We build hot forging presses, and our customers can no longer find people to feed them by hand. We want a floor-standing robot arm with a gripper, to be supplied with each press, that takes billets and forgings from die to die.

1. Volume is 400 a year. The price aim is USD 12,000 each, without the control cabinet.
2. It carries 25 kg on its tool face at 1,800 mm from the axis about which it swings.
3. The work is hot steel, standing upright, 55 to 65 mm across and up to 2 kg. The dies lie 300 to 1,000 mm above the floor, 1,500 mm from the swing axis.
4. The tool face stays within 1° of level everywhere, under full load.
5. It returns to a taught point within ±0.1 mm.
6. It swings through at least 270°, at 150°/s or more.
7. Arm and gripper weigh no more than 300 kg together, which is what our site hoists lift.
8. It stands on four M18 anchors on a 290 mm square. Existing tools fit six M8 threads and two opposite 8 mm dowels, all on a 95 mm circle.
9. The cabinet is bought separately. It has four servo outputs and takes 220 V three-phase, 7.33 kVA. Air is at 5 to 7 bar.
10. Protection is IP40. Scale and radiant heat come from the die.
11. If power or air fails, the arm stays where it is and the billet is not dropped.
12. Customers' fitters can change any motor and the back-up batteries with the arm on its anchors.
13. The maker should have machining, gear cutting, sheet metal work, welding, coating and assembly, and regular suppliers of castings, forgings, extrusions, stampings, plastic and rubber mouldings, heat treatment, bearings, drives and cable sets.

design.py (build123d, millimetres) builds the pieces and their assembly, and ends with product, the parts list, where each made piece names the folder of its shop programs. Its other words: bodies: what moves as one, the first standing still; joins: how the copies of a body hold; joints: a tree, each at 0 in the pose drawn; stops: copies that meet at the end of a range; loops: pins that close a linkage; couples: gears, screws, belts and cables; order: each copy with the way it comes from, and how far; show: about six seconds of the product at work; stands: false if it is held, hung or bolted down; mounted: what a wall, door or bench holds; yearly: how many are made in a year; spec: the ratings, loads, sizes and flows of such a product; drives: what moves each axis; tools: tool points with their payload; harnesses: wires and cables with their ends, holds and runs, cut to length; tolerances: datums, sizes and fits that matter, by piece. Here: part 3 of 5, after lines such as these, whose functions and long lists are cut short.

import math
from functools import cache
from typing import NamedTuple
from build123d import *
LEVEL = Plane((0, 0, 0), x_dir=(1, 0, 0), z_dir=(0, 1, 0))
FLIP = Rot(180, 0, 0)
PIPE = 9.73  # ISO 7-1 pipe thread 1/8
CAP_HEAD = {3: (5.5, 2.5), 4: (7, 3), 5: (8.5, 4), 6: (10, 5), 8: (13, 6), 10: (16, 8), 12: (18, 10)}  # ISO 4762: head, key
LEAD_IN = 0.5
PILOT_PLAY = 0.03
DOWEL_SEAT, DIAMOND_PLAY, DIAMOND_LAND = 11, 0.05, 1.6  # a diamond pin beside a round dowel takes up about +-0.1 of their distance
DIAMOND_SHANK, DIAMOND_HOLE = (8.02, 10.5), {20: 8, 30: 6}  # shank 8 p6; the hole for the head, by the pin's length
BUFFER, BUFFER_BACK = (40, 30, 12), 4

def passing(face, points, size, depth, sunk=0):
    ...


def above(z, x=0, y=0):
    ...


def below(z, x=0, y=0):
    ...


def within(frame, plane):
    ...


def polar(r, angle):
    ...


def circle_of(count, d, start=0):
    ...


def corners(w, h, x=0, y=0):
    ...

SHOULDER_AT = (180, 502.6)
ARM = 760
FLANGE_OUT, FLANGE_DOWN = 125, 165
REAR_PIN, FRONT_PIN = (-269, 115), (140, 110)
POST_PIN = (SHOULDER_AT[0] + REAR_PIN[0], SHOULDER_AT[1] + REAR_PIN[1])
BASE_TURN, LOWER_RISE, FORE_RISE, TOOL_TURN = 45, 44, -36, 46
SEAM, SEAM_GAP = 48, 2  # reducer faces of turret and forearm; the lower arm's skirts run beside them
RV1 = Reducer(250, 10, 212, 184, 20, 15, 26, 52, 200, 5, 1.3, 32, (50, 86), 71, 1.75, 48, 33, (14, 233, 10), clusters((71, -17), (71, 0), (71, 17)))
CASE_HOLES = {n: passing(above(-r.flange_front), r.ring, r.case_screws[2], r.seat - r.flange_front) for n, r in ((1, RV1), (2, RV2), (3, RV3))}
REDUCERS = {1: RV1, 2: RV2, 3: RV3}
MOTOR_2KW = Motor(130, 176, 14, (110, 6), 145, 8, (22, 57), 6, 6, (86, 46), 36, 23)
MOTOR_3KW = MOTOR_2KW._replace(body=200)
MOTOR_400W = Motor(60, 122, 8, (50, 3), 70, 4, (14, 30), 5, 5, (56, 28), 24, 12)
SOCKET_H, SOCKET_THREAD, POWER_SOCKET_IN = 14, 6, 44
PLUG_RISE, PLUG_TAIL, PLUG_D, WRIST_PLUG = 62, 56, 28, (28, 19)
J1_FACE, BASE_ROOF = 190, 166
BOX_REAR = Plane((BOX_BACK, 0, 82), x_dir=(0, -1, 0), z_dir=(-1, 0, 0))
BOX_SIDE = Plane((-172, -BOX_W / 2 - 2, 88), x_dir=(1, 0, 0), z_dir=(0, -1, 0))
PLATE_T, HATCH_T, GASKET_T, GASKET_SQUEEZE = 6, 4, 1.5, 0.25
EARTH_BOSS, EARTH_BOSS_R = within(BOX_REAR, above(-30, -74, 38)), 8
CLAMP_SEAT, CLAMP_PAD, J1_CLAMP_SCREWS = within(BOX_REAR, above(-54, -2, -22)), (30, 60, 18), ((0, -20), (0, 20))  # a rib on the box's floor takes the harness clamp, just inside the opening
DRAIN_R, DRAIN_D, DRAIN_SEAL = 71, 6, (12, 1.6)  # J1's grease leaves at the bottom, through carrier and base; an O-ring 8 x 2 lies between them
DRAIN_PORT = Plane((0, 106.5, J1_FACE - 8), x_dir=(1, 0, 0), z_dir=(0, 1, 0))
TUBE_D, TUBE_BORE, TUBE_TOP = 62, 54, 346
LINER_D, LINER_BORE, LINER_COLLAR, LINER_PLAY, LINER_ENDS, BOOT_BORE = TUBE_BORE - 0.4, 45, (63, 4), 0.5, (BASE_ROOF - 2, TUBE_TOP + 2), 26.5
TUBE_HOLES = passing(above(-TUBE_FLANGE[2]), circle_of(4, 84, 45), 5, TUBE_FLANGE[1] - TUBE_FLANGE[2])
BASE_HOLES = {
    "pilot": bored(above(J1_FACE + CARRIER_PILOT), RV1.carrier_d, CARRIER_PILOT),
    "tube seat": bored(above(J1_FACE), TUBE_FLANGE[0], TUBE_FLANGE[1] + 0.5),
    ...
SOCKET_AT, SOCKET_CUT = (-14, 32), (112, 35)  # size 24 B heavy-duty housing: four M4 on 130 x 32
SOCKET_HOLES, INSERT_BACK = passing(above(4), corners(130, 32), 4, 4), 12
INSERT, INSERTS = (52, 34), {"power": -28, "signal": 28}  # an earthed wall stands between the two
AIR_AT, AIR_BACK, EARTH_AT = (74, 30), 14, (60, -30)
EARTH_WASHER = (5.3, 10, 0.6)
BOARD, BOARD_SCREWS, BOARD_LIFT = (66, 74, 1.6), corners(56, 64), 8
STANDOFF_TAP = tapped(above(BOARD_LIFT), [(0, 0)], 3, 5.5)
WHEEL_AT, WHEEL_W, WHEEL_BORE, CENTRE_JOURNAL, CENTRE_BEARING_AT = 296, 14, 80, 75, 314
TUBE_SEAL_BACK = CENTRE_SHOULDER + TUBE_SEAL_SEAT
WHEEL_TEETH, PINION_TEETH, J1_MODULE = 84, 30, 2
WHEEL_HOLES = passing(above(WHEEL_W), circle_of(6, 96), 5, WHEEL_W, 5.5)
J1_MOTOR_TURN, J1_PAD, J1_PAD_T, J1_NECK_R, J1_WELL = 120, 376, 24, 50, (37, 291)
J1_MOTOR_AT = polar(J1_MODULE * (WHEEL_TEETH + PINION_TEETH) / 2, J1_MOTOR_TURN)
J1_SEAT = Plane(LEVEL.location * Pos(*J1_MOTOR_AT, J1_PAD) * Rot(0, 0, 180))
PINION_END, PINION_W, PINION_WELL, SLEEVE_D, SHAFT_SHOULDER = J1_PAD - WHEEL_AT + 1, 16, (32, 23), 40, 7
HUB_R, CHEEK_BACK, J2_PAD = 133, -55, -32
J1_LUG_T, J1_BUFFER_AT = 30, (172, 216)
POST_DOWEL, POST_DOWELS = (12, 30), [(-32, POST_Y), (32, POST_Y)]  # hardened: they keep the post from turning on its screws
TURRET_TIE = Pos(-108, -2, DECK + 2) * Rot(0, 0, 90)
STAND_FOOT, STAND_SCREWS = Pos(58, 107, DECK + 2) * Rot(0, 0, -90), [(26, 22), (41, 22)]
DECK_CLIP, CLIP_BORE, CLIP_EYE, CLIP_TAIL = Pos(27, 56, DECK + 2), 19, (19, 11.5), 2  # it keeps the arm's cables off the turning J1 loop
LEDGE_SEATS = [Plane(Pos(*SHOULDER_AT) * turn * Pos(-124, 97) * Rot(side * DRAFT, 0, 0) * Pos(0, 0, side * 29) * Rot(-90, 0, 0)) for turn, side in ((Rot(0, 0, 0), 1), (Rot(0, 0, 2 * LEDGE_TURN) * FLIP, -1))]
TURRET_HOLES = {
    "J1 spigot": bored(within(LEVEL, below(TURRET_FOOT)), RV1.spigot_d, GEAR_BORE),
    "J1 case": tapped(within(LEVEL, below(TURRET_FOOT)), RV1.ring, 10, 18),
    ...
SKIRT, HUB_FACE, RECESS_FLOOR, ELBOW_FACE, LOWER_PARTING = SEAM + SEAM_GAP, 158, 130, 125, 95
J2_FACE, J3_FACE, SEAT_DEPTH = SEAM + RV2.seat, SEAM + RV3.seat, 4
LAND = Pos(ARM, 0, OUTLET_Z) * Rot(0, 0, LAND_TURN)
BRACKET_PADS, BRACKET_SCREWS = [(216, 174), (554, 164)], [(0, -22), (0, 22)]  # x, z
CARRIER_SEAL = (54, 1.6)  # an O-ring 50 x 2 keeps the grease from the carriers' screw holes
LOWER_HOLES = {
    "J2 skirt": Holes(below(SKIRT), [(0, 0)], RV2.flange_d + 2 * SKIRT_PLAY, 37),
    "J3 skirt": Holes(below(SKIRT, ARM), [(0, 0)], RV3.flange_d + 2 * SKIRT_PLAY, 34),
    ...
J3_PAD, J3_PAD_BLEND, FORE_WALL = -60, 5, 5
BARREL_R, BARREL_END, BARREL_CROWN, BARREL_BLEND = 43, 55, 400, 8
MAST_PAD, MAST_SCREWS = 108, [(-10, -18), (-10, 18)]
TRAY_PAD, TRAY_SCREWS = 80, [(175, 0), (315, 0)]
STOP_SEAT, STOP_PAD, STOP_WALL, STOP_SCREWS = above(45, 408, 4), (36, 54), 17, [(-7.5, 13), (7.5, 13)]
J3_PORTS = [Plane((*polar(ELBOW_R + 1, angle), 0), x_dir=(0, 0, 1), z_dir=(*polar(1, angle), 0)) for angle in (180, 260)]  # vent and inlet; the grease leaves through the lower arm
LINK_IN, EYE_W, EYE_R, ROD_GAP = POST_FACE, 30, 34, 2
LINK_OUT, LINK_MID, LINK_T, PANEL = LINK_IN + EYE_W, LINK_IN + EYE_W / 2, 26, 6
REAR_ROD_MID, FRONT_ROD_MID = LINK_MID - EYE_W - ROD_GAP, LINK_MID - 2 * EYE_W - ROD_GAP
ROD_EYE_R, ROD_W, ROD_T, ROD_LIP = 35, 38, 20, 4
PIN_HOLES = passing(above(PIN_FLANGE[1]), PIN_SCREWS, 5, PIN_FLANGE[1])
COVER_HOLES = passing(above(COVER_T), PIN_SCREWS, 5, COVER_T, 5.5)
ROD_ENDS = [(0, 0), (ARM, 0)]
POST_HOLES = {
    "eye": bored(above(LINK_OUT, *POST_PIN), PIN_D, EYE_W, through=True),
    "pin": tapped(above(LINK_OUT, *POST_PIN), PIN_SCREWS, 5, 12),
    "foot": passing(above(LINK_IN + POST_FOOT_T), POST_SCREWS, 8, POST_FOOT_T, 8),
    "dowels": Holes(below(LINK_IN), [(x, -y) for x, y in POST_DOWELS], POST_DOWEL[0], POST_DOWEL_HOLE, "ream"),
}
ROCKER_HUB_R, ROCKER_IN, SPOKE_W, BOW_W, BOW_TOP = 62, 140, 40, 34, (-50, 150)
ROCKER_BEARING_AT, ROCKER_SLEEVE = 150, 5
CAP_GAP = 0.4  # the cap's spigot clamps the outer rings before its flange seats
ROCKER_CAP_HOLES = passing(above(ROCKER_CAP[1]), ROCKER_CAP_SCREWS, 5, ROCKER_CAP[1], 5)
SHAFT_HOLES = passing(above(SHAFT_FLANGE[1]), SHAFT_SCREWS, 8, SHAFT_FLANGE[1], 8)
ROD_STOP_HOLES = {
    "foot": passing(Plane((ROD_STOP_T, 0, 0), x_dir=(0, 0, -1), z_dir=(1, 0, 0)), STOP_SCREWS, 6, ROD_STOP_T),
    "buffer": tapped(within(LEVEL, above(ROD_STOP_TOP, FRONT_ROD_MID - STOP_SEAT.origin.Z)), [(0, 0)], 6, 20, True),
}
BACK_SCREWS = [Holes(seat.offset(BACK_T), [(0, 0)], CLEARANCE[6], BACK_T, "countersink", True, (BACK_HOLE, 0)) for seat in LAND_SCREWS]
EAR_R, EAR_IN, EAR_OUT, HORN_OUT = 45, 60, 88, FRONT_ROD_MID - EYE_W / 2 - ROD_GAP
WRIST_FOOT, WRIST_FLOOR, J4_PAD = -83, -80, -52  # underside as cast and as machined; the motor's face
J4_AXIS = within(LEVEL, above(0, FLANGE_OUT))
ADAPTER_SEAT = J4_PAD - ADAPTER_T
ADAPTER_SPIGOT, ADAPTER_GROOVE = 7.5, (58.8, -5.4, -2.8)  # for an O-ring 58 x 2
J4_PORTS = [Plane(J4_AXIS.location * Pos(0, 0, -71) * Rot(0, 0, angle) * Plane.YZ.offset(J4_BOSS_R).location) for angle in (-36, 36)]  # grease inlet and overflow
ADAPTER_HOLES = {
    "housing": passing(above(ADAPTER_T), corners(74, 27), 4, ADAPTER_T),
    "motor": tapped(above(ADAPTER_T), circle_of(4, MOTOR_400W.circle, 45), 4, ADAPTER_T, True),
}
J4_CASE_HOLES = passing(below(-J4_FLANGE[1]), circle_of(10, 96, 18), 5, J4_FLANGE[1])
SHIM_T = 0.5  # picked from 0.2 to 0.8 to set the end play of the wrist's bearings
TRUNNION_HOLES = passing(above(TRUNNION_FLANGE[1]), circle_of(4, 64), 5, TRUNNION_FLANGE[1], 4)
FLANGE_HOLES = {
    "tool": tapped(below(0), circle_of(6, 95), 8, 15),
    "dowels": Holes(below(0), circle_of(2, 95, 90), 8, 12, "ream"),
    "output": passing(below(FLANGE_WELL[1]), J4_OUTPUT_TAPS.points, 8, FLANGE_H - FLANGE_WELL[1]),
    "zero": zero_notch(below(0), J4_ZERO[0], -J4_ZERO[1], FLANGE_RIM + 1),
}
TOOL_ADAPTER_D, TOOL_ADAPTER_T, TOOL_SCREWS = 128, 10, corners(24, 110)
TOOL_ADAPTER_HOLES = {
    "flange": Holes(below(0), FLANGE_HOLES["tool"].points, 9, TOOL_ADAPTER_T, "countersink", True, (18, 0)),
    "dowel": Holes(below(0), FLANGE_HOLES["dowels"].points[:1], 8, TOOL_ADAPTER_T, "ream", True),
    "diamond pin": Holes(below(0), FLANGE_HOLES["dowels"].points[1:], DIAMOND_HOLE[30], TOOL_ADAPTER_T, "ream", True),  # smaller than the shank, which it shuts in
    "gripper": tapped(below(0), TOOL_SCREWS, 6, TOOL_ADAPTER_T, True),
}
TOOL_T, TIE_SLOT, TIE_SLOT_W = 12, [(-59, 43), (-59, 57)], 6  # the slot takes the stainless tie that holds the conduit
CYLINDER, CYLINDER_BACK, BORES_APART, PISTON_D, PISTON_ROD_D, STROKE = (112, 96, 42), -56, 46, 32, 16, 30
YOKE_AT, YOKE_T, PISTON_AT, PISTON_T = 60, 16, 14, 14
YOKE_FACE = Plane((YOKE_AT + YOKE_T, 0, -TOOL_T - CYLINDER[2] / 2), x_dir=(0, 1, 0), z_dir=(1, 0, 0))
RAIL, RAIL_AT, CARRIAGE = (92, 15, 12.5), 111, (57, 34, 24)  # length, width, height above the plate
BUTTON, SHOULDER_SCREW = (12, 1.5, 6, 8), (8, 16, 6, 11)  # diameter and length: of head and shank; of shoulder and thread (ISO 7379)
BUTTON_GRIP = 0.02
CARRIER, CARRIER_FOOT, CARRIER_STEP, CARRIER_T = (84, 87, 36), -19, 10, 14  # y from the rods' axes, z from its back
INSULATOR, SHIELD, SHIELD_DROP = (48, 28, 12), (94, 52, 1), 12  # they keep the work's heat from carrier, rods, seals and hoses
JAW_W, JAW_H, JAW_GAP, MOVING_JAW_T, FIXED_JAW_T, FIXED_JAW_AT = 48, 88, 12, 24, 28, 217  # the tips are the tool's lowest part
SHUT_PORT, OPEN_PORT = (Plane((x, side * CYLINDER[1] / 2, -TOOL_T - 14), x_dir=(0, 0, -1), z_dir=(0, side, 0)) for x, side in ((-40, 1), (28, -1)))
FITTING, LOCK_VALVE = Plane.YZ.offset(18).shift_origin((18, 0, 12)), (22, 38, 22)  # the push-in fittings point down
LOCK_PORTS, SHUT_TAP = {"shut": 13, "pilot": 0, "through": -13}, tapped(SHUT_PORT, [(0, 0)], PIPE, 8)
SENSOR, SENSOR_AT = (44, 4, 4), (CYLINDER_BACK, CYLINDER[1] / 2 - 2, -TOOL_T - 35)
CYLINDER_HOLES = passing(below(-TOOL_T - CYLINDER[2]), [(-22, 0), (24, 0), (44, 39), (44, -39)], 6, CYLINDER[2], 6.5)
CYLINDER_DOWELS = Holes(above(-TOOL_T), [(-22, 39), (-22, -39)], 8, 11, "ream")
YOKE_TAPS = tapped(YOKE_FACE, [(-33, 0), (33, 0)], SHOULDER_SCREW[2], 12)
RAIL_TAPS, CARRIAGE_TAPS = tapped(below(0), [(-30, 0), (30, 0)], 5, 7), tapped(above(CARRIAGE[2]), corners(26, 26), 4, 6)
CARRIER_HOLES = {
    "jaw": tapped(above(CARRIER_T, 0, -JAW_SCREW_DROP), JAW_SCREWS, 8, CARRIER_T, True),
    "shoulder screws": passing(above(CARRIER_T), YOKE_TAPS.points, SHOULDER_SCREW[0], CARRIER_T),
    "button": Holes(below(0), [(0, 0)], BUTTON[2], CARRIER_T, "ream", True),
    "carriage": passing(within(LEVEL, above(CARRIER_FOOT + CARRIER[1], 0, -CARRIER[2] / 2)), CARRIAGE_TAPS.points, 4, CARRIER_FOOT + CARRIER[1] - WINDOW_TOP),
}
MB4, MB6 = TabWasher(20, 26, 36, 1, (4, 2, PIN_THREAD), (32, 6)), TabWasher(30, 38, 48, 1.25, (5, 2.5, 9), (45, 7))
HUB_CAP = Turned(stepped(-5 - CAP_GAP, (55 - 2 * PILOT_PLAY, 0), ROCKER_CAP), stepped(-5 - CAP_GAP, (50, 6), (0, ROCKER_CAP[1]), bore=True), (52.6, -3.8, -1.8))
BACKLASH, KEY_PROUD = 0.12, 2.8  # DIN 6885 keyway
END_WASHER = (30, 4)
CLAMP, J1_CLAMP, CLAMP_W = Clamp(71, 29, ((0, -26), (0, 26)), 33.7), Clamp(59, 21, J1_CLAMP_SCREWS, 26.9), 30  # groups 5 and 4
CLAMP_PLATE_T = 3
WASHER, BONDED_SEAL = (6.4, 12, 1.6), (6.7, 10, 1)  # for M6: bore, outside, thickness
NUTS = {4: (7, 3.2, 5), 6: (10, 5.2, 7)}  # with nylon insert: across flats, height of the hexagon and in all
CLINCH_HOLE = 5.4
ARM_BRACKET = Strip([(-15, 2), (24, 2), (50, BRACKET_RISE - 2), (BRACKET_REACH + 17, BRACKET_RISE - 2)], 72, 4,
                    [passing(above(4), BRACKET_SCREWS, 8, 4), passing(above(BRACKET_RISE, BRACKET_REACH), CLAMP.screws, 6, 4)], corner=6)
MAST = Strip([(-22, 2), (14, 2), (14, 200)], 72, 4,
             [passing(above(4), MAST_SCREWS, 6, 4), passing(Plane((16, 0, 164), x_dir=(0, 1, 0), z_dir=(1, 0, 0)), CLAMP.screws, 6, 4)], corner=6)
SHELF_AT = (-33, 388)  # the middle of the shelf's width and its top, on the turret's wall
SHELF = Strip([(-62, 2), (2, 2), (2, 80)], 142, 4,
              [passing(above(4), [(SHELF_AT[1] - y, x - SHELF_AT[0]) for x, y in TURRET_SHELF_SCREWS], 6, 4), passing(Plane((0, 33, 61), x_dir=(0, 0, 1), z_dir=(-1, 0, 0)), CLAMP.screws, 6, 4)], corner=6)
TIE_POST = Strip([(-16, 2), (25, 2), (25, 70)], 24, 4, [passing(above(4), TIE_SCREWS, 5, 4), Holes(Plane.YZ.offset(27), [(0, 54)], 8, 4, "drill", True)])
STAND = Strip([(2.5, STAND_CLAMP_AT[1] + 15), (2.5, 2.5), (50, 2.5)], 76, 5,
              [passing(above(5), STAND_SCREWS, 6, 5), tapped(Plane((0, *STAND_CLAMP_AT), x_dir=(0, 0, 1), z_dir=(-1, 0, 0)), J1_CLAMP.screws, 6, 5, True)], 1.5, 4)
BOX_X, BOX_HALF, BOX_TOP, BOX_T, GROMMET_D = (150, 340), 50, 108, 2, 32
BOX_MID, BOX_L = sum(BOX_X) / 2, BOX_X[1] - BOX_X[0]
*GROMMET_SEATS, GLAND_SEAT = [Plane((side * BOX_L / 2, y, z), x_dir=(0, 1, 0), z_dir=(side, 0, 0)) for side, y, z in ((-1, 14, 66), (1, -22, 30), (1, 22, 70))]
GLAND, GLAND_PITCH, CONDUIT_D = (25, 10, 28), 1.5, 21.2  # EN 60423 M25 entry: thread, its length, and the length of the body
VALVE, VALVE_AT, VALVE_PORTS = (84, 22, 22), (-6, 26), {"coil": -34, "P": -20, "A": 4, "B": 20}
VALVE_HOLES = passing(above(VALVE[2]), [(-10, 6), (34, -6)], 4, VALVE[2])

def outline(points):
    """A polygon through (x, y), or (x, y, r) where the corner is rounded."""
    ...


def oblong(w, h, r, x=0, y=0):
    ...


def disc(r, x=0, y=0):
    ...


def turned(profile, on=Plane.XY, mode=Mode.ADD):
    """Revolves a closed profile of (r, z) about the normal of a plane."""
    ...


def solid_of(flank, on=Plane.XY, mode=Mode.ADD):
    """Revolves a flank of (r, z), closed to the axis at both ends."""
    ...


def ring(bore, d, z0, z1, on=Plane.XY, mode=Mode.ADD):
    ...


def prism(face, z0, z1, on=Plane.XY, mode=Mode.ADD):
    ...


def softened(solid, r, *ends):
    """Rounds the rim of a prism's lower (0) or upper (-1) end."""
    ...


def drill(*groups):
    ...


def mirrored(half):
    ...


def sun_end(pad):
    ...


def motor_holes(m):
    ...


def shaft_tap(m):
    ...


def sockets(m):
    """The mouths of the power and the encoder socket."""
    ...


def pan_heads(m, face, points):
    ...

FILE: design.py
@cache
def make_motor_frame(m):
    half, notch, room = m.square / 2, polar(m.circle / 2, 45)[0] - CAP_HEAD[m.screw][0] / 2 - 2, m.square * 0.4
    with BuildPart() as frame:
        prism(oblong(m.square, m.square, m.square / 14), -m.flange, 0)
        with BuildSketch(above(-m.body)):
            Rectangle(m.square - 1, m.square - 1)
            with Locations(*corners(m.square, m.square)):
                RectangleRounded(2 * (half - notch), 2 * (half - notch), m.screw, mode=Mode.SUBTRACT)
        extrude(amount=m.body - m.flange)
        for z in (-m.flange - m.square / 8, m.brake + 2 * m.flange - m.body):  # seams of the end shields
            prism(oblong(m.square + 2, m.square + 2, 1).cut(oblong(m.square - 3, m.square - 3, 1)), z - 1, z, mode=Mode.SUBTRACT)
        solid_of([((m.pilot[0] - PILOT_PLAY) / 2, 0), ((m.pilot[0] - PILOT_PLAY) / 2, m.pilot[1], 0.6)])
        prism(oblong(m.square * 0.28, m.square * 0.28, 2), -m.square * 0.15, -m.square * 0.07, sockets(m)[0])
        prism(disc(m.socket / 2), -m.square * 0.1, SOCKET_THREAD, sockets(m)[0])
        pan_heads(m, sockets(m)[0].offset(-m.square * 0.07), corners(m.square * 0.21, m.square * 0.21))
        pan_heads(m, below(-m.body), corners(m.square * 0.86, m.square * 0.5))
        bore, brake_end = m.shaft[0] / 2 + 3.03, m.flange + m.brake + 3 - m.body
        solid_of([(bore, m.pilot[1]), (bore, -m.flange), (room, -m.flange), (room, -m.flange - 6), (m.square / 4 + 0.6, -m.flange - 6), (m.square / 4 + 0.6, brake_end),
                  (room, brake_end), (room, m.flange - m.body), (bore, m.flange - m.body), (bore, -m.body)], mode=Mode.SUBTRACT)
        ring(m.pilot[0] + 2.4, m.pilot[0] + 7.6, -1.6, 0, mode=Mode.SUBTRACT)
        drill(motor_holes(m))
    return frame.part


@cache
def make_motor_rotor(m):
    shaft_r, journal, brake_end = m.shaft[0] / 2 - 0.005, m.shaft[0] / 2 + 3, m.flange + m.brake + 3 - m.body
    with BuildPart() as rotor:
        solid_of([(shaft_r, m.shaft[1], 0.6), (shaft_r, m.pilot[1] + 1), (journal, m.pilot[1] + 1), (journal, -m.flange - 0.1), (journal + 4, -m.flange - 0.1), (journal + 4, -m.flange - 6), (m.square / 4, -m.flange - 6),
                  (m.square / 4, brake_end), (journal, brake_end), (journal, -m.body - 0.1), (journal + 3, -m.body - 0.1), (journal + 3, -m.body - 8), (m.cap[0] * 0.3, -m.body - 8), (m.cap[0] * 0.3, -m.body - 10)])
        key_l = m.shaft[1] - m.pilot[1] - 10
        prism(oblong(m.key - 0.02, key_l, m.key / 2 - 0.2, 0, m.shaft[1] - 3 - key_l / 2), shaft_r - 2, shaft_r + KEY_PROUD - 0.3, Plane.YZ)
        drill(shaft_tap(m))
    return rotor.part


@cache
def make_motor_brake(m):
    with BuildPart() as brake:
        ring(m.shaft[0] + 7, m.square * 0.8, m.flange - m.body, m.flange + m.brake - m.body)
        ring(m.square * 0.6, m.square, m.flange + m.brake * 0.7 - m.body, m.flange + m.brake * 0.8 - m.body, mode=Mode.SUBTRACT)
    return brake.part


@cache
def make_motor_encoder(m):
    r, end = m.cap[0] / 2, -m.body - m.cap[1]
    with BuildPart() as encoder:
        solid_of([(r, -m.body), (r - 1, end, 3)])
        prism(oblong(m.square * 0.28, m.square * 0.28, 2), -m.square * 0.35, -m.square * 0.07, sockets(m)[1])
        prism(disc(m.socket / 2), -m.square * 0.1, SOCKET_THREAD, sockets(m)[1])
        pan_heads(m, sockets(m)[1].offset(-m.square * 0.07), corners(m.square * 0.21, m.square * 0.21))
        if m is not MOTOR_400W:  # the large caps are screwed on by four lugs
            lugs, seat = circle_of(4, m.cap[0], 45), -m.body - m.cap[1] / 2
            for lug in lugs:
                prism(disc(5.5, *lug), seat, -m.body)
                prism(disc(4, *lug), end, seat, mode=Mode.SUBTRACT)
            pan_heads(m, below(seat), lugs)
        prism(disc(r - 7), end, end + 0.6, mode=Mode.SUBTRACT)
        prism(disc(r - 4), -m.body - 13, -m.body, mode=Mode.SUBTRACT)
    return encoder.part


@cache
def make_motor_plug():
    """A right-angled round plug: z out of the socket, the tail along x."""
    tail = Plane.YZ.shift_origin((0, 0, PLUG_RISE - PLUG_D / 2))
    with BuildPart() as plug:
        solid_of([(17, 0, 1), (17, 16, 1), (PLUG_D / 2 - 1, 16), (PLUG_D / 2 - 1, 22), (15, 22), (15, 29), (PLUG_D / 2 - 1, 29), (PLUG_D / 2 - 1, PLUG_RISE - PLUG_D / 2)])
        solid_of([(PLUG_D / 2, -PLUG_D / 2 - 1, 11), (PLUG_D / 2, 22), (15.5, 22), (15.5, 32), (12, 32), (12, 40), (14, 40), (14, 50), (9, 50), (8, PLUG_TAIL)], tail)
        prism(disc(MOTOR_2KW.socket / 2), 0, SOCKET_THREAD, mode=Mode.SUBTRACT)
    return plug.part


@cache
def make_wrist_plug():
    with BuildPart() as plug:
        solid_of([(8, 0, 0.5), (8, 9, 0.5), (6.5, 9), (6.5, WRIST_PLUG[1])])
        solid_of([(7, -8, 5), (7, 16), (5, WRIST_PLUG[0])], Plane.YZ.shift_origin((0, 0, WRIST_PLUG[1])))
        prism(disc(MOTOR_400W.socket / 2), 0, SOCKET_THREAD, mode=Mode.SUBTRACT)
    return plug.part


# ---- Other bought parts
@cache
def make_screw(size, length):
    head, key = CAP_HEAD[size]
    with BuildPart() as screw:
        solid_of([(size / 2 - 0.5, -length), (size / 2, 0.5 - length), (size / 2, 0), (head / 2, 0), (head / 2, 0.9 * size), (head / 2 - 0.1 * size, size)])
        prism(outline(circle_of(6, key / math.cos(math.pi / 6))), 0.45 * size, size, mode=Mode.SUBTRACT)
    return screw.part


@cache
def make_countersunk_screw(size, length):
    with BuildPart() as screw:
        solid_of([(size / 2 - 0.5, -length), (size / 2, 0.5 - length), (size / 2, -0.62 * size), (1.12 * size, 0)])
        prism(outline(circle_of(6, (size / 2 + 1) / math.cos(math.pi / 6))), -0.44 * size, 0, mode=Mode.SUBTRACT)
    return screw.part


@cache
def make_nut(size):
    flats, hexagon, height = NUTS[size]
    with BuildPart() as nut:
        prism(outline(circle_of(6, flats / math.cos(math.pi / 6))), 0, hexagon)
        solid_of([(flats / 2 - 0.3, 0), (flats / 2 - 0.3, height, 0.8)])
        prism(disc(size / 2), 0, height, mode=Mode.SUBTRACT)
    return nut.part


@cache
def make_clinch_nut():
    with BuildPart() as nut:
        turned([(2, -0.9), (CLINCH_HOLE / 2, -0.9), (CLINCH_HOLE / 2, 0), (3.95, 0), (3.95, 2), (2, 2)])
    return nut.part


@cache
def make_washer(bore, d, t):
    with BuildPart() as washer:
        ring(bore, d, 0, t)
    return washer.part


@cache
def make_grease_plug():
    with BuildPart() as plug:
        solid_of([(PIPE / 2 - 0.6, -8), (PIPE / 2, -7.4), (PIPE / 2, 0)])
        prism(outline(circle_of(6, 5.8)), -4, 0, mode=Mode.SUBTRACT)
    return plug.part


@cache
def make_relief_valve():
    with BuildPart() as valve:
        solid_of([(PIPE / 2 - 0.6, -7), (PIPE / 2, -6.4), (PIPE / 2, 1), (4, 1), (4, 8, 1)])
        prism(outline(circle_of(6, 12.7)), 1, 5.5)
        prism(disc(2), -7, 3, mode=Mode.SUBTRACT)
    return valve.part


@cache
def make_dowel(d, length):
    with BuildPart() as dowel:
        solid_of([(d / 2 - 0.8, 0), (d / 2, 0.8), (d / 2, length - 0.8), (d / 2 - 0.8, length)])
    return dowel.part


@cache
def make_diamond_pin(length):
    (shank, shoulder), head = DIAMOND_SHANK, DIAMOND_HOLE[length] - DIAMOND_PLAY
    slope = math.tan(math.radians(30))
    tip = (math.sqrt(head ** 2 - DIAMOND_LAND ** 2) + DIAMOND_LAND / slope) / 2
    with BuildPart() as pin:
        solid_of([(shank / 2 - 0.8, 0), (shank / 2, 0.8), (shank / 2, shoulder), (head / 2, shoulder), (head / 2, length - 0.8), (head / 2 - 0.8, length)])
        with BuildSketch(above(shoulder)):
            Circle(shank)
            add(outline([(tip, 0), (0, tip * slope), (-tip, 0), (0, -tip * slope)]), mode=Mode.SUBTRACT)
        extrude(amount=length - shoulder, mode=Mode.SUBTRACT)
    return pin.part


@cache
def make_race(bore, d, width, outer):
    split, back, dip = (bore + (d - bore) * 0.32) / 2 + 0.3 * outer, (d if outer else bore) / 2, 1.5
    with BuildPart() as race:
        turned([(back, 0), (split, 0), (split, width / 2 - dip), (split - dip, width / 2), (split, width / 2 + dip), (split, width), (back, width)])
    return race.part


@cache
def make_lip_seal(shaft, d, width):
    lip, rim = shaft / 2, d / 2
    with BuildPart() as seal:
        turned([(lip + 1, 0), (rim, 0), (rim, width), (rim - 2, width), (rim - 2, 2), (lip + 2.5, 2), (lip + 2.5, width - 1), (lip + 0.6, width - 1), (lip - 0.3, width - 2)])
    return seal.part


@cache
def make_o_ring(bore, cord):
    with BuildPart() as o_ring:
        Torus((bore + cord) / 2, cord / 2)
    return o_ring.part


@cache
def make_lock_nut(w):
    d, height = w.nut
    with BuildPart() as nut:
        turned([(w.thread / 2, 0), (w.face / 2, 0), (d / 2, 2), (d / 2, height), (w.thread / 2, height)])
        with PolarLocations(d / 2, 4):
            Box(4, w.slot[0], 3 * height, mode=Mode.SUBTRACT)
    return nut.part


@cache
def make_tab_washer(w):
    (width, depth, _), bore, rise = w.slot, w.thread / 2 + 0.1, 2.3
    with BuildPart() as washer:
        turned([(bore, 0), (w.face / 2, 0), (w.d / 2, rise), (w.d / 2, rise + w.t), (w.face / 2, w.t), (bore, w.t)])
        prism(outline(corners(2 * depth, width - 0.2, bore + 0.2)), 0, w.t)
        prism(outline(corners(w.t, width - 0.2, w.nut[0] / 2 - 1)), 1.5, w.nut[1])  # the tab that is bent into the nut
    return washer.part


@cache
def make_buffer():
    with BuildPart() as buffer:
        add(softened(Solid.extrude(oblong(*BUFFER[:2], 3), (0, 0, BUFFER[2])), 1.5, -1))
        solid_of([(3.3, 0), (3.3, BUFFER_BACK - 3.42), (7, BUFFER_BACK + 0.28), (7, BUFFER[2])], mode=Mode.SUBTRACT)
    return buffer.part


@cache
def make_clamp_half(clamp):
    with BuildPart() as half:
        prism(oblong(CLAMP_W, clamp.length, 6), 0, clamp.height)
        prism(disc(clamp.bore / 2, 0, clamp.height), -CLAMP_W, CLAMP_W, Plane.YZ, Mode.SUBTRACT)
        drill(passing(below(0), clamp.screws, 6, clamp.height))
    return half.part


@cache
def make_clamp_plate(clamp):
    with BuildPart() as plate:
        prism(oblong(CLAMP_W, clamp.length, 6), 0, CLAMP_PLATE_T)
        drill(passing(below(0), clamp.screws, 6, CLAMP_PLATE_T))
    return plate.part


@cache
def make_socket_housing():
    with BuildPart() as housing:
        prism(oblong(140, 43, 4), 0, 4)
        prism(oblong(120, 43, 5), 4, 28)
        for side in (1, -1):  # locking levers
            prism(oblong(10, 54, 3, side * 53), 20, 27)
            prism(oblong(34, 50, 2, side * 40), 10, 22)
        for x in INSERTS.values():
            prism(oblong(*INSERT, 2, x), 0, 28, mode=Mode.SUBTRACT)
        drill(SOCKET_HOLES)
    return housing.part


@cache
def make_socket_insert(columns, rows):
    with BuildPart() as insert:
        prism(oblong(*INSERT, 2), 2, 24)
        prism(oblong(INSERT[0] - 4, INSERT[1] - 4, 2), -INSERT_BACK, 2)
        with BuildSketch(above(24)), GridLocations(46 / columns, 28 / rows, columns, rows):
            Rectangle(14 / rows, 14 / rows)
        extrude(amount=-6, mode=Mode.SUBTRACT)
    return insert.part


@cache
def make_air_inlet():
    with BuildPart() as fitting:
        solid_of([(6, -AIR_BACK), (6, 0), (7, 6), (7, 16, 1)])
        prism(outline(circle_of(6, 19.6)), 0, 6)
        prism(disc(2.5), -AIR_BACK, 16, mode=Mode.SUBTRACT)
    return fitting.part


@cache
def make_air_inlet_nut():
    with BuildPart() as nut:
        prism(outline(circle_of(6, 19.6)).cut(disc(6)), 0, 5)
    return nut.part


@cache
def make_earth_lock_washer():
    bore, d, t = EARTH_WASHER
    with BuildPart() as washer:
        ring(bore, d, 0, t)
        with PolarLocations(d / 2, 11):
            Box(2.4, 0.8, 4 * t, mode=Mode.SUBTRACT)
    return washer.part


@cache
def make_standoff():
    with BuildPart() as standoff:
        prism(outline(circle_of(6, 6.3)), 0, BOARD_LIFT)
        prism(disc(1.5), -HATCH_T, 0)
        drill(STANDOFF_TAP)
    return standoff.part


@cache
def make_grommet():
    rim = GROMMET_D / 2
    with BuildPart() as grommet:
        turned([(rim - 5, -BOX_T - 2, 1), (rim + 1.5, -BOX_T - 2, 1), (rim + 1.5, -BOX_T), (rim, -BOX_T), (rim, 0), (rim + 3, 0), (rim + 3, 2.5, 1), (rim - 5, 2.5, 1)])
    return grommet.part


@cache
def make_conduit_gland():
    """Its locking ring catches in the conduit's corrugations."""
    size, threaded, length = GLAND
    with BuildPart() as gland:
        turned([(size / 2 - 3, -threaded), (size / 2, -threaded), (size / 2, 0), (14.5, 0), (14.5, length, 2), (CONDUIT_D / 2, length), (CONDUIT_D / 2, 2), (size / 2 - 3, 2)])
        prism(outline(circle_of(6, 34.6)).cut(disc(14)), 0, 7)
    return gland.part


@cache
def make_gland_nut():
    with BuildPart() as nut:
        prism(outline(circle_of(6, 34.6)).cut(disc(GLAND[0] / 2)), 0, 5)
    return nut.part


@cache
def make_tube_boot():
    """It shuts the liner round the harness; its brim sheds scale past the tube's rim."""
    plug, neck = LINER_BORE / 2 + 0.5, BOOT_BORE / 2
    with BuildPart() as boot:
        turned([(plug - 3, -10), (plug - 1, -10), (plug, -8), (plug, 0), (TUBE_D / 2, 0), (TUBE_D / 2, 2), (neck + 3, 10), (neck + 3, 22), (neck, 22), (neck, 6), (plug - 3, 0)])
    return boot.part


@cache
def make_tie_saddle():
    with BuildPart() as saddle:
        prism(oblong(32, 16, 3, 8), 0, 3)
        prism(oblong(16, 16, 3, 16), 3, 8)
        prism(outline(corners(9, 20, 16)), 2.5, 5.5, mode=Mode.SUBTRACT)
        drill(passing(above(3), [(0, 0)], 5, 3))
    return saddle.part


@cache
def make_cable_clip():
    with BuildPart() as clip:
        prism(oblong(CLIP_EYE[0] + 8, 12, 2, CLIP_EYE[0] / 2 - 2), 0, CLIP_TAIL)
        prism(disc(CLIP_EYE[1] - 0.1, *CLIP_EYE), -7, 7, Plane.XZ)
        prism(disc(CLIP_BORE / 2, *CLIP_EYE), -7, 7, Plane.XZ, Mode.SUBTRACT)
        drill(passing(above(CLIP_TAIL), [(0, 0)], 5, CLIP_TAIL))
    return clip.part


@cache
def make_lock_valve():
    with BuildPart() as valve:
        prism(oblong(*LOCK_VALVE[:2], 2), 0, LOCK_VALVE[2])
        ring(4, PIPE, -6, 0)
        prism(outline(circle_of(6, 15)), LOCK_VALVE[2], LOCK_VALVE[2] + 4)  # banjo bolt
        for x in LOCK_PORTS.values():
            ring(4, 11, -8, 0, within(FITTING, above(0, x)))
    return valve.part


@cache
def make_jaw_sensor():
    with BuildPart() as sensor:
        prism(oblong(*SENSOR[1:], 0.5), 0, SENSOR[0], Plane.YZ)
    return sensor.part


@cache
def make_valve():
    with BuildPart() as valve:
        prism(oblong(*VALVE[:2], 2), 0, VALVE[2])
        for x in VALVE_PORTS.values():
            ring(4, 10, VALVE[2], VALVE[2] + 6, above(0, x))
        drill(VALVE_HOLES)
    return valve.part


@cache
def make_cylinder_body():
    length, width, height = CYLINDER
    back = Plane((CYLINDER_BACK, 0, -TOOL_T - height / 2), x_dir=(0, 1, 0), z_dir=(1, 0, 0))
    with BuildPart() as body:
        prism(oblong(width, height, 2), 0, length, back)
        for side in (1, -1):
            bore = within(back, above(0, side * BORES_APART / 2))
            turned([(0, 0), (PISTON_D / 2 + 1, 0), (PISTON_D / 2 + 1, 4), (PISTON_D / 2 - 2, 4), (PISTON_D / 2 - 2, 2), (0, 2)], bore, Mode.SUBTRACT)  # end cap
            solid_of([(PISTON_D / 2, PISTON_AT), (PISTON_D / 2, PISTON_AT + PISTON_T + STROKE), (PISTON_ROD_D / 2, PISTON_AT + PISTON_T + STROKE), (PISTON_ROD_D / 2, length)], bore, Mode.SUBTRACT)
            prism(outline([(-5, side * height / 2), (0, side * (height / 2 - 4), 1), (5, side * height / 2)]), 0, 24, back, Mode.SUBTRACT)  # waist between the bores
        prism(outline(corners(*SENSOR[1:], *SENSOR_AT[1:])), CYLINDER_BACK, CYLINDER_BACK + length, Plane.YZ, Mode.SUBTRACT)
        solid_of([(6.5, 0), (6.5, 19, 3)], OPEN_PORT)  # elbow fitting
        ring(4, 11, -18, 0, within(OPEN_PORT, FITTING))
        drill(CYLINDER_HOLES, CYLINDER_DOWELS, SHUT_TAP)
    return body.part


@cache
def make_cylinder_rods():
    _, width, height = CYLINDER
    back = Plane((CYLINDER_BACK, 0, -TOOL_T - height / 2), x_dir=(0, 1, 0), z_dir=(1, 0, 0))
    with BuildPart() as rods:
        prism(oblong(width - 2, height - 3, 2), YOKE_AT - CYLINDER_BACK, YOKE_AT + YOKE_T - CYLINDER_BACK, back)
        for side in (1, -1):
            solid_of([(PISTON_D / 2 - 0.03, PISTON_AT), (PISTON_D / 2 - 0.03, PISTON_AT + PISTON_T), (PISTON_ROD_D / 2 - 0.03, PISTON_AT + PISTON_T), (PISTON_ROD_D / 2 - 0.03, YOKE_AT - CYLINDER_BACK)],
                     within(back, above(0, side * BORES_APART / 2)))
        drill(YOKE_TAPS)
    return rods.part


@cache
def make_guide_rail():
    length, width, height = RAIL
    with BuildPart() as rail:
        prism(outline(mirrored([(width / 2, 0), (width / 2, 5), (width / 2 - 2, 7), (width / 2 - 2, 8), (width / 2, 10), (width / 2, height, 1)])), -length / 2, length / 2, Plane.YZ)
        drill(RAIL_TAPS)
    return rail.part


@cache
def make_guide_carriage():
    (length, width, height), flank, skirt = CARRIAGE, RAIL[1] / 2 + 0.04, 4.5
    with BuildPart() as carriage:
        prism(outline(corners(40, width)), skirt, height)
        prism(oblong(length, width - 1, 1), skirt, height - 1)  # end caps with scrapers
        prism(outline(mirrored([(flank, 0), (flank, 5), (flank - 2, 7), (flank - 2, 8), (flank, 10), (flank, RAIL[2] + 0.04)])), -length, length, Plane.YZ, Mode.SUBTRACT)
        drill(CARRIAGE_TAPS)
    return carriage.part


@cache
def make_thrust_button():
    head, height, shank, length = BUTTON
    r = (shank + BUTTON_GRIP) / 2
    with BuildPart() as button:
        with Locations((0, 0, height - 40)):
            Sphere(40, rotation=(90, 0, 0))
        prism(disc(head / 2), 0, height + 1, mode=Mode.INTERSECT)
        solid_of([(r - LEAD_IN, -length), (r, LEAD_IN - length), (r, 0)])
    return button.part


@cache
def make_shoulder_screw():
    shoulder, length, size, threaded = SHOULDER_SCREW
    with BuildPart() as screw:
        solid_of([(size / 2, -length - threaded, 0.5), (size / 2, -length), (shoulder / 2, -length), (shoulder / 2, 0), (6.5, 0), (6.5, 5.5, 0.6)])
        prism(outline(circle_of(6, 4.6)), 2.2, 5.5, mode=Mode.SUBTRACT)
    return screw.part


# ---- Where the links stand
BASE = Rot(0, 0, BASE_TURN)
TURRET = Rot(90, 0, 0)
SHOULDER = TURRET * Pos(*SHOULDER_AT)
LOWER = SHOULDER * Rot(0, 0, LOWER_RISE)
ELBOW = SHOULDER * Pos(*polar(ARM, LOWER_RISE))
FORE = ELBOW * Rot(0, 0, FORE_RISE)
WRIST = ELBOW * Pos(*polar(ARM, FORE_RISE))
J4 = WRIST * J4_AXIS.location
TOOL = J4 * Pos(0, 0, -FLANGE_DOWN) * Rot(0, 0, TOOL_TURN)
GRIPPER = TOOL * Pos(0, 0, -TOOL_ADAPTER_T)
REAR_ROD = SHOULDER * Pos(*REAR_PIN, REAR_ROD_MID) * Rot(0, 0, LOWER_RISE)
FRONT_ROD = ELBOW * Pos(*FRONT_PIN, FRONT_ROD_MID) * Rot(0, 0, FORE_RISE)
ROCKER_AXIS = LOWER * Pos(ARM, 0)
PLATE = BASE * BOX_REAR.location * Pos(0, 0, GASKET_T - GASKET_SQUEEZE)
HATCH = BASE * BOX_SIDE.location * Pos(0, 0, GASKET_T - GASKET_SQUEEZE)
VALVE_BOX = FORE * LEVEL.location * Pos(BOX_MID, 0, TRAY_PAD)
MAST_FOOT = FORE * LEVEL.location * Pos(0, 0, MAST_PAD)
SHELF_FOOT = TURRET * Pos(*SHELF_AT, SEAM) * Rot(0, 0, -90)
BRACKETS = [LOWER * Pos(x, 0, z) for x, z in BRACKET_PADS]
CLAMPS = [SHELF_FOOT * SHELF.holes[1].face.location, *[at * ARM_BRACKET.holes[1].face.location for at in BRACKETS], MAST_FOOT * MAST.holes[1].face.location]

CLAMP_BODIES = ["turret", "lower arm", "lower arm", "forearm"]

# Each reducer: where its carrier stands, how far its case is turned from that, and the bodies of the two
STAGES = {
    1: (BASE * Pos(0, 0, J1_FACE) * FLIP, BASE_TURN, "base", "turret"),
    2: (LOWER * Pos(0, 0, J2_FACE), -LOWER_RISE, "lower arm", "turret"),
    3: (LOWER * Pos(ARM, 0, J3_FACE), FORE_RISE - LOWER_RISE, "lower arm", "forearm"),
}
CASES = {n: at * Rot(0, 0, turn_by) for n, (at, turn_by, *_) in STAGES.items()}
CRANK_TURN = {n: r.pins * STAGES[n][1] - 90 for n, r in REDUCERS.items()}
SUN_TURN = {n: -CRANK_TURN[n] * r.planet / r.sun for n, r in REDUCERS.items()}
CRANKS = {n: [STAGES[n][0] * Pos(*p) * Rot(0, 0, CRANK_TURN[n]) for p in circle_of(3, r.crank_circle, 60)] for n, r in REDUCERS.items()}
CENTRE_TURN = BASE_TURN - SUN_TURN[1]
CENTRE_GEAR = Rot(0, 0, CENTRE_TURN)
J1_STAGE = WHEEL_TEETH / PINION_TEETH
J4_RATIO = 50

# Each motor: its kind, its sizes, where its frame and its rotor stand, and the body that carries it
MOTORS = {
    1: ("2 kW", MOTOR_2KW, TURRET * J1_SEAT.location * FLIP, Pos(*J1_MOTOR_AT, J1_PAD) * Rot(0, 0, J1_MOTOR_TURN + 180 + 180 / PINION_TEETH + (J1_MOTOR_TURN - CENTRE_TURN) * J1_STAGE) * FLIP, "turret"),
    2: ("3 kW", MOTOR_3KW, SHOULDER * Pos(0, 0, J2_PAD) * Rot(0, 0, -90), LOWER * Pos(0, 0, J2_PAD) * Rot(0, 0, SUN_TURN[2]), "turret"),
    3: ("2 kW", MOTOR_2KW, FORE * Pos(0, 0, J3_PAD) * Rot(0, 0, -90), LOWER * Pos(ARM, 0, J3_PAD) * Rot(0, 0, SUN_TURN[3]), "forearm"),
    4: ("400 W", MOTOR_400W, J4 * Pos(0, 0, J4_PAD) * Rot(0, 0, 90) * FLIP, J4 * Pos(0, 0, J4_PAD) * FLIP, "wrist"),
}
PLUG_TURNS = {1: (40, 60), 2: (78, 65), 3: (-90, -80), 4: (-90, -90)}
PLUGS = {n: [frame * mouth.location * Rot(0, 0, angle) for mouth, angle in zip(sockets(m), PLUG_TURNS[n])] for n, (_, m, frame, *_) in MOTORS.items()}

# ---- The order of assembly, which also notes each copy's place, body and joins
PLACES, BODIES, JOINS = {}, {"base": []}, []
UP, DOWN = (0, 0, 1), (0, 0, -1)


def point(place, x=0, y=0, z=0):
    return [round(v, 4) for v in (place * Pos(x, y, z)).position]


def heading(place, x=0, y=0, z=1):
    return [round(v, 6) for v in ((place * Pos(x, y, z)).position - place.position).normalized()]


def put(piece, body, *places, way=UP, travel=90, press=None):
    """One step: copies of a piece come in along their own way."""
    known = PLACES.setdefault(piece, [])
    names = [f"{piece}-{len(known) + k + 1}" for k in range(len(places))]
    known += places
    BODIES.setdefault(body, []).extend(names)
    JOINS.extend([name, press, "press"] for name in names if press)
    return {"put": names, "from": heading(places[0], *way), "travel": travel}


def together(first, *others):
    return {**first, "put": [name for step in (first, *others) for name in step["put"]]}


def group(name, steps, way, travel):
    return [{"group": name, "steps": steps}, {"put": [f"@{name}"], "from": list(way), "travel": travel}]


def seats(place, holes):
    return [place * holes.face.location * Pos(*p, -holes.sunk[1]) for p in holes.points]


def screws(size, length, body, place, holes):
    return put(f"Screw M{size}x{length}", body, *seats(place, holes), travel=length + 8)


def bearing(name, place, inner, outer, way=UP):
    """Both rings of a bearing; inner and outer: the body, and the copy that the ring is pressed on."""
    return together(put(f"Bearing {name} outer", outer[0], place, way=way, press=outer[1]), put(f"Bearing {name} inner", inner[0], place, press=inner[1]))


def cycloidal(n):
    r, (at, _, inner, outer) = REDUCERS[n], STAGES[n]
    middle = -r.nose - r.race - r.discs / 2
    unit = together(
        put(f"J{n} reducer case", outer, CASES[n], travel=140),
        put(f"J{n} reducer carrier", inner, at),
        put(f"J{n} main bearing", outer, at * Pos(0, 0, -r.nose - r.race), at * Pos(0, 0, r.race - r.length) * FLIP),
        *[put(f"J{n} crank", f"J{n} crank {k + 1}", place) for k, place in enumerate(CRANKS[n])],
        put(f"J{n} cycloid disc", f"J{n} disc 1", at * Pos(*polar(r.throw, CRANK_TURN[n]), middle + r.discs / 4 - 0.25)),
        put(f"J{n} cycloid disc", f"J{n} disc 2", at * Pos(*polar(-r.throw, CRANK_TURN[n]), middle - r.discs / 4 + 0.25) * FLIP))
    if r is RV1:  # the reducer's maker sets the centre gear's lower bearing in the carrier before the crank gears go on and are timed
        unit = together(unit, put("J1 centre race outer", "base", at * Pos(0, 0, -r.length)), put("J1 centre race inner", "J1 centre gear", at * Pos(0, 0, -r.length)))
    return [put(f"O-ring {r.spigot_d + 3}x2", outer, at * Pos(0, 0, 0.8 - r.seat)), unit, screws(r.case_screws[2], {1: 75, 2: 40, 3: 45}[n], outer, CASES[n], CASE_HOLES[n])]


def motor(n):
    kind, _, frame, rotor, body = MOTORS[n]
    return together(*[put(f"{kind} motor {part}", body, frame) for part in ("frame", "brake", "encoder")], put(f"{kind} motor rotor", f"J{n} rotor", rotor))


def servo(n, *on_shaft):
    """A motor gets its gear on the bench, and goes in with it."""
    _, m, frame, rotor, body = MOTORS[n]
    bench = [motor(n), put("O-ring 113x2", body, frame * Pos(0, 0, -0.8)), *[put(piece, f"J{n} rotor", rotor * Pos(0, 0, z)) for piece, z in on_shaft]]
    return [*group(f"J{n} motor", bench, heading(frame, z=-1), 260), screws(m.screw, {1: 25, 2: 25, 3: 30}[n], body, frame, motor_holes(m))]


def pinned(piece, body, place):
    return [put(piece, body, place, travel=110), screws(5, 16, body, place, PIN_HOLES)]


def dowelled(length, host, place, holes):
    """The second hole takes a diamond pin, with its lands square to the line from the first."""
    first, second, *others = [at * Pos(0, 0, -DOWEL_SEAT) for at in seats(place, holes)]
    return [put(f"Dowel 8x{length}", "flange", first, *others, press=host), put(f"Diamond pin 8x{length}", "flange", second, press=host)]


def rod(number, body, place, way, ends):
    """A rod gets its bearings on the bench, pressed in by their outer rings. ends: the body of the pin at each eye."""
    steps = [put("Rod", body, place)]
    for (x, _), pin in zip(ROD_ENDS, ends):
        near, far = (bearing("7004", place * Pos(x, 0) * side * Pos(0, 0, ROD_LIP / 2), (pin, None), (body, f"Rod-{number}")) for side in (Pos(), FLIP))
        steps += [far, put("Rod spacer", pin, place * Pos(x, 0, -ROD_LIP / 2)), near]
    return group(body, steps, way, 300)


def closed_eye(body, pin_body, eye):
    """Tab washer, lock nut and cover on the +z side of a rod's eye."""
    cover, washer = eye * Pos(0, 0, EYE_W / 2), Plane(eye.position, x_dir=(1, 0, 0), z_dir=heading(eye)).offset(EYE_W / 2 - 1).location
    return [put("Tab washer MB4", pin_body, washer, travel=20), put("Lock nut KM4", pin_body, washer * Pos(0, 0, MB4.t), travel=20),
            put("Rod cover", body, cover, travel=20), screws(5, 12, body, cover, COVER_HOLES)]


def mounted(piece, body, place, strip, size, length, travel=30):
    return [put(piece, body, place, travel=travel), screws(size, length, body, place, strip.holes[0])]


def buffered(body, seat):
    return [put("Buffer", body, seat, travel=15), put("Countersunk screw M6x12", body, seat * Pos(0, 0, BUFFER_BACK), travel=21)]


def trunnion(side):
    cap = WRIST * side * Pos(0, 0, EAR_OUT + SHIM_T)
    return [put("Wrist shim", "wrist", cap * Pos(0, 0, -SHIM_T)), put("Wrist trunnion", "wrist", cap), screws(5, 16, "wrist", cap, TRUNNION_HOLES)]


def clinched(tray, lip):
    """The nuts are lowered into the tray, and pressed outward into its lip."""
    nuts = [at * Pos(0, 0, -BOX_T) * FLIP for at in seats(tray, lip)]
    return {"put": put("Clinch nut M4", "forearm", *nuts, press="Valve tray-1")["put"], "path": [[6 * v for v in heading(nuts[0])], [BOX_TOP * v for v in heading(tray)]]}


def earthed(place):
    """The ring lug lies between washer and head."""
    return [put("Earth lock washer", "base", place), put("Earth screw", "base", place * Pos(0, 0, EARTH_WASHER[2] + 1))]


def clamped(piece, clamp, length, body, place):
    """The upper half closes on the bundle."""
    top = 2 * clamp.height
    return [put(f"{piece} half", body, place * Pos(0, 0, top) * FLIP, way=DOWN, travel=40),
            put(f"{piece} plate", body, place * Pos(0, 0, top), travel=10),
            put(f"Screw M6x{length}", body, *[place * Pos(*p, top + CLAMP_PLATE_T) for p in clamp.screws], travel=length + 1)]


def bolted(piece, clamp, length, body, place):
    """A clamp with self-locking nuts behind its bracket."""
    behind = [place * Pos(*p, -ARM_BRACKET.t) * FLIP for p in clamp.screws]
    return [*clamped(piece, clamp, length, body, place), put("Washer M6", body, *behind, travel=13), put("Nut M6", body, *[at * Pos(0, 0, WASHER[2]) for at in behind], travel=12)]


TUBE = BASE * Pos(0, 0, J1_FACE - 0.5)
WHEEL_PLACE = CENTRE_GEAR * Pos(0, 0, WHEEL_AT)
SOCKET = PLATE * Pos(*SOCKET_AT, PLATE_T)
EARTHS = [BASE * EARTH_BOSS.location * Rot(0, 0, -90), PLATE * Pos(*EARTH_AT) * Rot(0, 0, 90) * FLIP]
BASE_CLAMP = BASE * CLAMP_SEAT.location
STAND_CLAMP = STAND_FOOT * STAND.holes[1].face.location
ROD_STOP_PLACE = FORE * STOP_SEAT.location * Rot(0, -90, 0)
ROD_BUFFER = LOWER * LAND
HUB_END = ELBOW * Pos(0, 0, LINK_OUT + CAP_GAP)
J4_ADAPTER = J4 * Pos(0, 0, ADAPTER_SEAT)
J4_CASE = J4 * Pos(0, 0, WRIST_FLOOR)
CARRIER_BACK = GRIPPER * YOKE_FACE.offset(BUTTON[1]).location
JAW_SEAT = CARRIER_BACK * CARRIER_HOLES["jaw"].face.location
MOVING_JAW = GRIPPER * Pos(YOKE_AT + YOKE_T + BUTTON[1] + CARRIER_T + INSULATOR[2] + SHIELD[2], 0, -TOOL_T - JAW_H)
VALVE_PLACE = VALVE_BOX * Pos(*VALVE_AT, BOX_T)
GLAND_PLACE = VALVE_BOX * GLAND_SEAT.location
ORDER = [
    put("Base", "base", BASE),
    *earthed(EARTHS[0]),
    put("Small clamp half", "base", BASE_CLAMP, travel=60),
    put("Tube liner", "tube liner", Pos()),
    put("Cable tube", "base", TUBE, travel=180),
    screws(5, 10, "base", TUBE, TUBE_HOLES),
    put("O-ring 67.5x2", "base", TUBE * Pos(0, 0, 6.5), travel=170),
    put("O-ring 8x2", "base", BASE * Pos(0, DRAIN_R, J1_FACE - DRAIN_SEAL[1] / 2)),
    put("Grease plug", "base", BASE * DRAIN_PORT.location),
    *group("turret", [
        put("Turret", "turret", TURRET),
        put("Lip seal 62x85x8", "turret", Pos(0, 0, TUBE_SEAL_BACK) * FLIP, press="Turret-1"),
        *group("centre gear", [
            put("J1 centre gear", "J1 centre gear", CENTRE_GEAR),
            put("Centre wheel", "J1 centre gear", WHEEL_PLACE),
            screws(5, 16, "J1 centre gear", WHEEL_PLACE, WHEEL_HOLES),
            bearing("6815", Pos(0, 0, CENTRE_BEARING_AT), ("J1 centre gear", "J1 centre gear-1"), ("turret", "Turret-1")),
        ], DOWN, 120),
        *cycloidal(1),
    ], UP, 200),
    screws(12, 40, "base", BASE, BASE_HOLES["carrier"]),
    put("Tube boot", "tube liner", Pos(0, 0, LINER_ENDS[1]), travel=30, press="Tube liner-1"),
    put("Relief valve", "turret", *seats(TURRET, TURRET_HOLES["J1 relief"]), travel=15),
    *mounted("Tie post", "turret", TURRET_TIE, TIE_POST, 5, 10),
    *mounted("Clamp stand", "turret", STAND_FOOT, STAND, 6, 12),
    put("Small clamp half", "turret", STAND_CLAMP, travel=40),
    *servo(1, ("Turret pinion", 0), ("End washer", PINION_END - PINION_WELL[1]), ("Screw M6x16", PINION_END - PINION_WELL[1] + END_WASHER[1])),
    put("Lip seal 40x62x8", "turret", SHOULDER * Pos(0, 0, J2_PAD + 8), way=DOWN, press="Turret-1"),
    *cycloidal(2),
    *[put("Grease plug", "turret", *seats(TURRET, TURRET_HOLES[ports]), travel=15) for ports in ("J1 grease", "J2 grease")],
    *servo(2, ("J2 input gear", 0), ("Bonded seal", sun_end(J2_PAD)), ("Screw M6x30", sun_end(J2_PAD) + BONDED_SEAL[2])),
    *[step for at in (*(seat.location for seat in LEDGE_SEATS), *(Pos(*J1_BUFFER_AT) * side * Pos(0, 0, J1_LUG_T / 2) for side in (Pos(), FLIP))) for step in buffered("turret", TURRET * at)],
    *group("lower arm", [
        put("Lower arm", "lower arm", LOWER),
        put("O-ring 50x2", "lower arm", *[STAGES[n][0] * Pos(0, 0, CARRIER_SEAL[1] / 2) for n in (2, 3)], way=DOWN),
    ], heading(LOWER), 200),
    screws(12, 40, "lower arm", LOWER, LOWER_HOLES["J2 carrier"]),
    *[put("Grease plug", "lower arm", *seats(LOWER, LOWER_HOLES[port])) for port in ("J2 grease", "J3 grease")],
    *buffered("lower arm", *seats(LOWER, LOWER_HOLES["buffer"])),
    *group("rod buffer", [put("Buffer back", "lower arm", ROD_BUFFER), put("Rod buffer", "lower arm", ROD_BUFFER, way=(1, 0, 0))], heading(ROD_BUFFER, 1, 0, 0), 40),
    *[put("Countersunk screw M6x16", "lower arm", *seats(ROD_BUFFER, holes), travel=32) for holes in BACK_SCREWS],
    *group("forearm", [
        put("Forearm", "forearm", FORE),
        put("Lip seal 40x62x8", "forearm", FORE * Pos(0, 0, J3_PAD + 8), way=DOWN, press="Forearm-1"),
        *[put("Grease plug", "forearm", FORE * port.location) for port in J3_PORTS],
        *cycloidal(3),
        *servo(3, ("J3 input gear", 0), ("Bonded seal", sun_end(J3_PAD)), ("Screw M6x55", sun_end(J3_PAD) + BONDED_SEAL[2])),
        *[step for side in (Pos(), FLIP) for step in (
            bearing("6205", WRIST * side * Pos(0, 0, BARREL_END - 22), ("wrist", None), ("forearm", "Forearm-1")),
            put("Lip seal 32x52x7", "forearm", WRIST * side * Pos(0, 0, BARREL_END) * FLIP, way=DOWN, press="Forearm-1"))],
    ], heading(FORE, z=-1), 400),
    screws(12, 30, "lower arm", LOWER, LOWER_HOLES["J3 carrier"]),
    put("Rocker shaft", "lower arm", ROCKER_AXIS * Pos(0, 0, ELBOW_FACE)),
    screws(8, 16, "lower arm", ROCKER_AXIS * Pos(0, 0, ELBOW_FACE), SHAFT_HOLES),
    *group("rocker", [
        put("Rocker", "rocker", ELBOW),
        bearing("7006", ELBOW * Pos(0, 0, ROCKER_BEARING_AT), ("lower arm", None), ("rocker", "Rocker-1")),
        put("Rocker sleeve", "rocker", ELBOW * Pos(0, 0, ROCKER_BEARING_AT + 13)),
        put("Rocker spacer", "lower arm", ELBOW * Pos(0, 0, ROCKER_BEARING_AT + 13)),
        bearing("7006", ELBOW * Pos(0, 0, ROCKER_BEARING_AT + 13 + ROCKER_SLEEVE), ("lower arm", None), ("rocker", "Rocker-1")),
        put("Lip seal 38x52x7", "rocker", ELBOW * Pos(0, 0, ROCKER_IN), way=DOWN, press="Rocker-1"),
    ], heading(ELBOW), 90),
    put("Tab washer MB6", "lower arm", ROCKER_AXIS * Pos(0, 0, ROCKER_BEARING_AT + 26 + ROCKER_SLEEVE)),
    put("Lock nut KM6", "lower arm", ROCKER_AXIS * Pos(0, 0, ROCKER_BEARING_AT + 27.25 + ROCKER_SLEEVE)),
    *group("rocker cap", [put("Rocker cap", "rocker", HUB_END), put("O-ring 52x1.5", "rocker", HUB_END * Pos(0, 0, sum(HUB_CAP.groove[1:]) / 2), way=DOWN)], heading(ELBOW), 60),
    screws(5, 12, "rocker", HUB_END, ROCKER_CAP_HOLES),
    put("Dowel 12x30", "turret", *[at * Pos(0, 0, -POST_DOWEL[1] / 2) for at in seats(TURRET, TURRET_HOLES["post dowels"])], press="Turret-1"),
    put("Link post", "turret", TURRET),
    screws(8, 30, "turret", TURRET, POST_HOLES["foot"]),
    *rod(1, "rear rod", REAR_ROD, heading(REAR_ROD, 0, 1, 0), ["turret", "rocker"]),
    *pinned("Rod pin", "turret", TURRET * Pos(*POST_PIN, LINK_OUT)),
    *pinned("Rod pin", "rocker", ELBOW * Pos(*REAR_PIN, LINK_OUT)),
    *closed_eye("rear rod", "turret", REAR_ROD * FLIP),
    *closed_eye("rear rod", "rocker", REAR_ROD * Pos(ARM, 0) * FLIP),
    put("Wrist housing", "wrist", WRIST, way=(1, -1, 0), travel=200),
    put("Dust ring", "wrist", *[WRIST * side * Pos(0, 0, BARREL_END + 0.4) for side in (Pos(), FLIP)], way=(0, 1, 0), travel=100),
    *trunnion(Pos()),
    *trunnion(FLIP),
    put("Rod stop", "forearm", ROD_STOP_PLACE, way=(1, 0, 0)),
    screws(6, 30, "forearm", ROD_STOP_PLACE, ROD_STOP_HOLES["foot"]),
    *buffered("forearm", *seats(ROD_STOP_PLACE, ROD_STOP_HOLES["buffer"])),
    *rod(2, "front rod", FRONT_ROD, heading(FRONT_ROD, 0, 1, 0), ["rocker", "wrist"]),
    *pinned("Long rod pin", "rocker", ELBOW * Pos(*FRONT_PIN, LINK_OUT)),
    *pinned("Rod pin", "wrist", WRIST * Pos(*FRONT_PIN, HORN_OUT - EYE_W) * FLIP),
    *closed_eye("front rod", "rocker", FRONT_ROD * FLIP),
    *closed_eye("front rod", "wrist", FRONT_ROD * Pos(ARM, 0)),
    put("O-ring 70x2", "wrist", J4_CASE * Pos(0, 0, -0.8), way=DOWN),
    together(put("J4 circular spline", "wrist", J4_CASE, way=DOWN), put("J4 flexspline", "flange", J4_CASE * Rot(0, 0, TOOL_TURN))),
    screws(5, 30, "wrist", J4_CASE, J4_CASE_HOLES),
    *group("J4 motor", [
        motor(4),
        put("O-ring 53x2", "wrist", MOTORS[4][2] * Pos(0, 0, -0.8)),
        put("Motor adapter", "wrist", J4_ADAPTER, way=DOWN),
        put("O-ring 58x2", "wrist", J4_ADAPTER * Pos(0, 0, sum(ADAPTER_GROOVE[1:]) / 2), way=DOWN),
        screws(4, 16, "wrist", MOTORS[4][2], motor_holes(MOTOR_400W)),
        put("J4 wave generator", "J4 rotor", MOTORS[4][3]),
        put("Screw M5x16", "J4 rotor", MOTORS[4][3] * Pos(0, 0, MOTOR_400W.shaft[1] + 10)),
    ], UP, 200),
    screws(4, 16, "wrist", J4_ADAPTER, ADAPTER_HOLES["housing"]),
    *[put("Grease plug", "wrist", WRIST * port.location, travel=15) for port in J4_PORTS],
    put("Tool flange", "flange", TOOL, way=DOWN),
    screws(8, 30, "flange", TOOL, FLANGE_HOLES["output"]),
    *dowelled(30, "Tool flange-1", TOOL, FLANGE_HOLES["dowels"]),
    put("Tool adapter", "flange", GRIPPER, way=DOWN),
    put("Countersunk screw M8x20", "flange", *seats(GRIPPER, TOOL_ADAPTER_HOLES["flange"])),
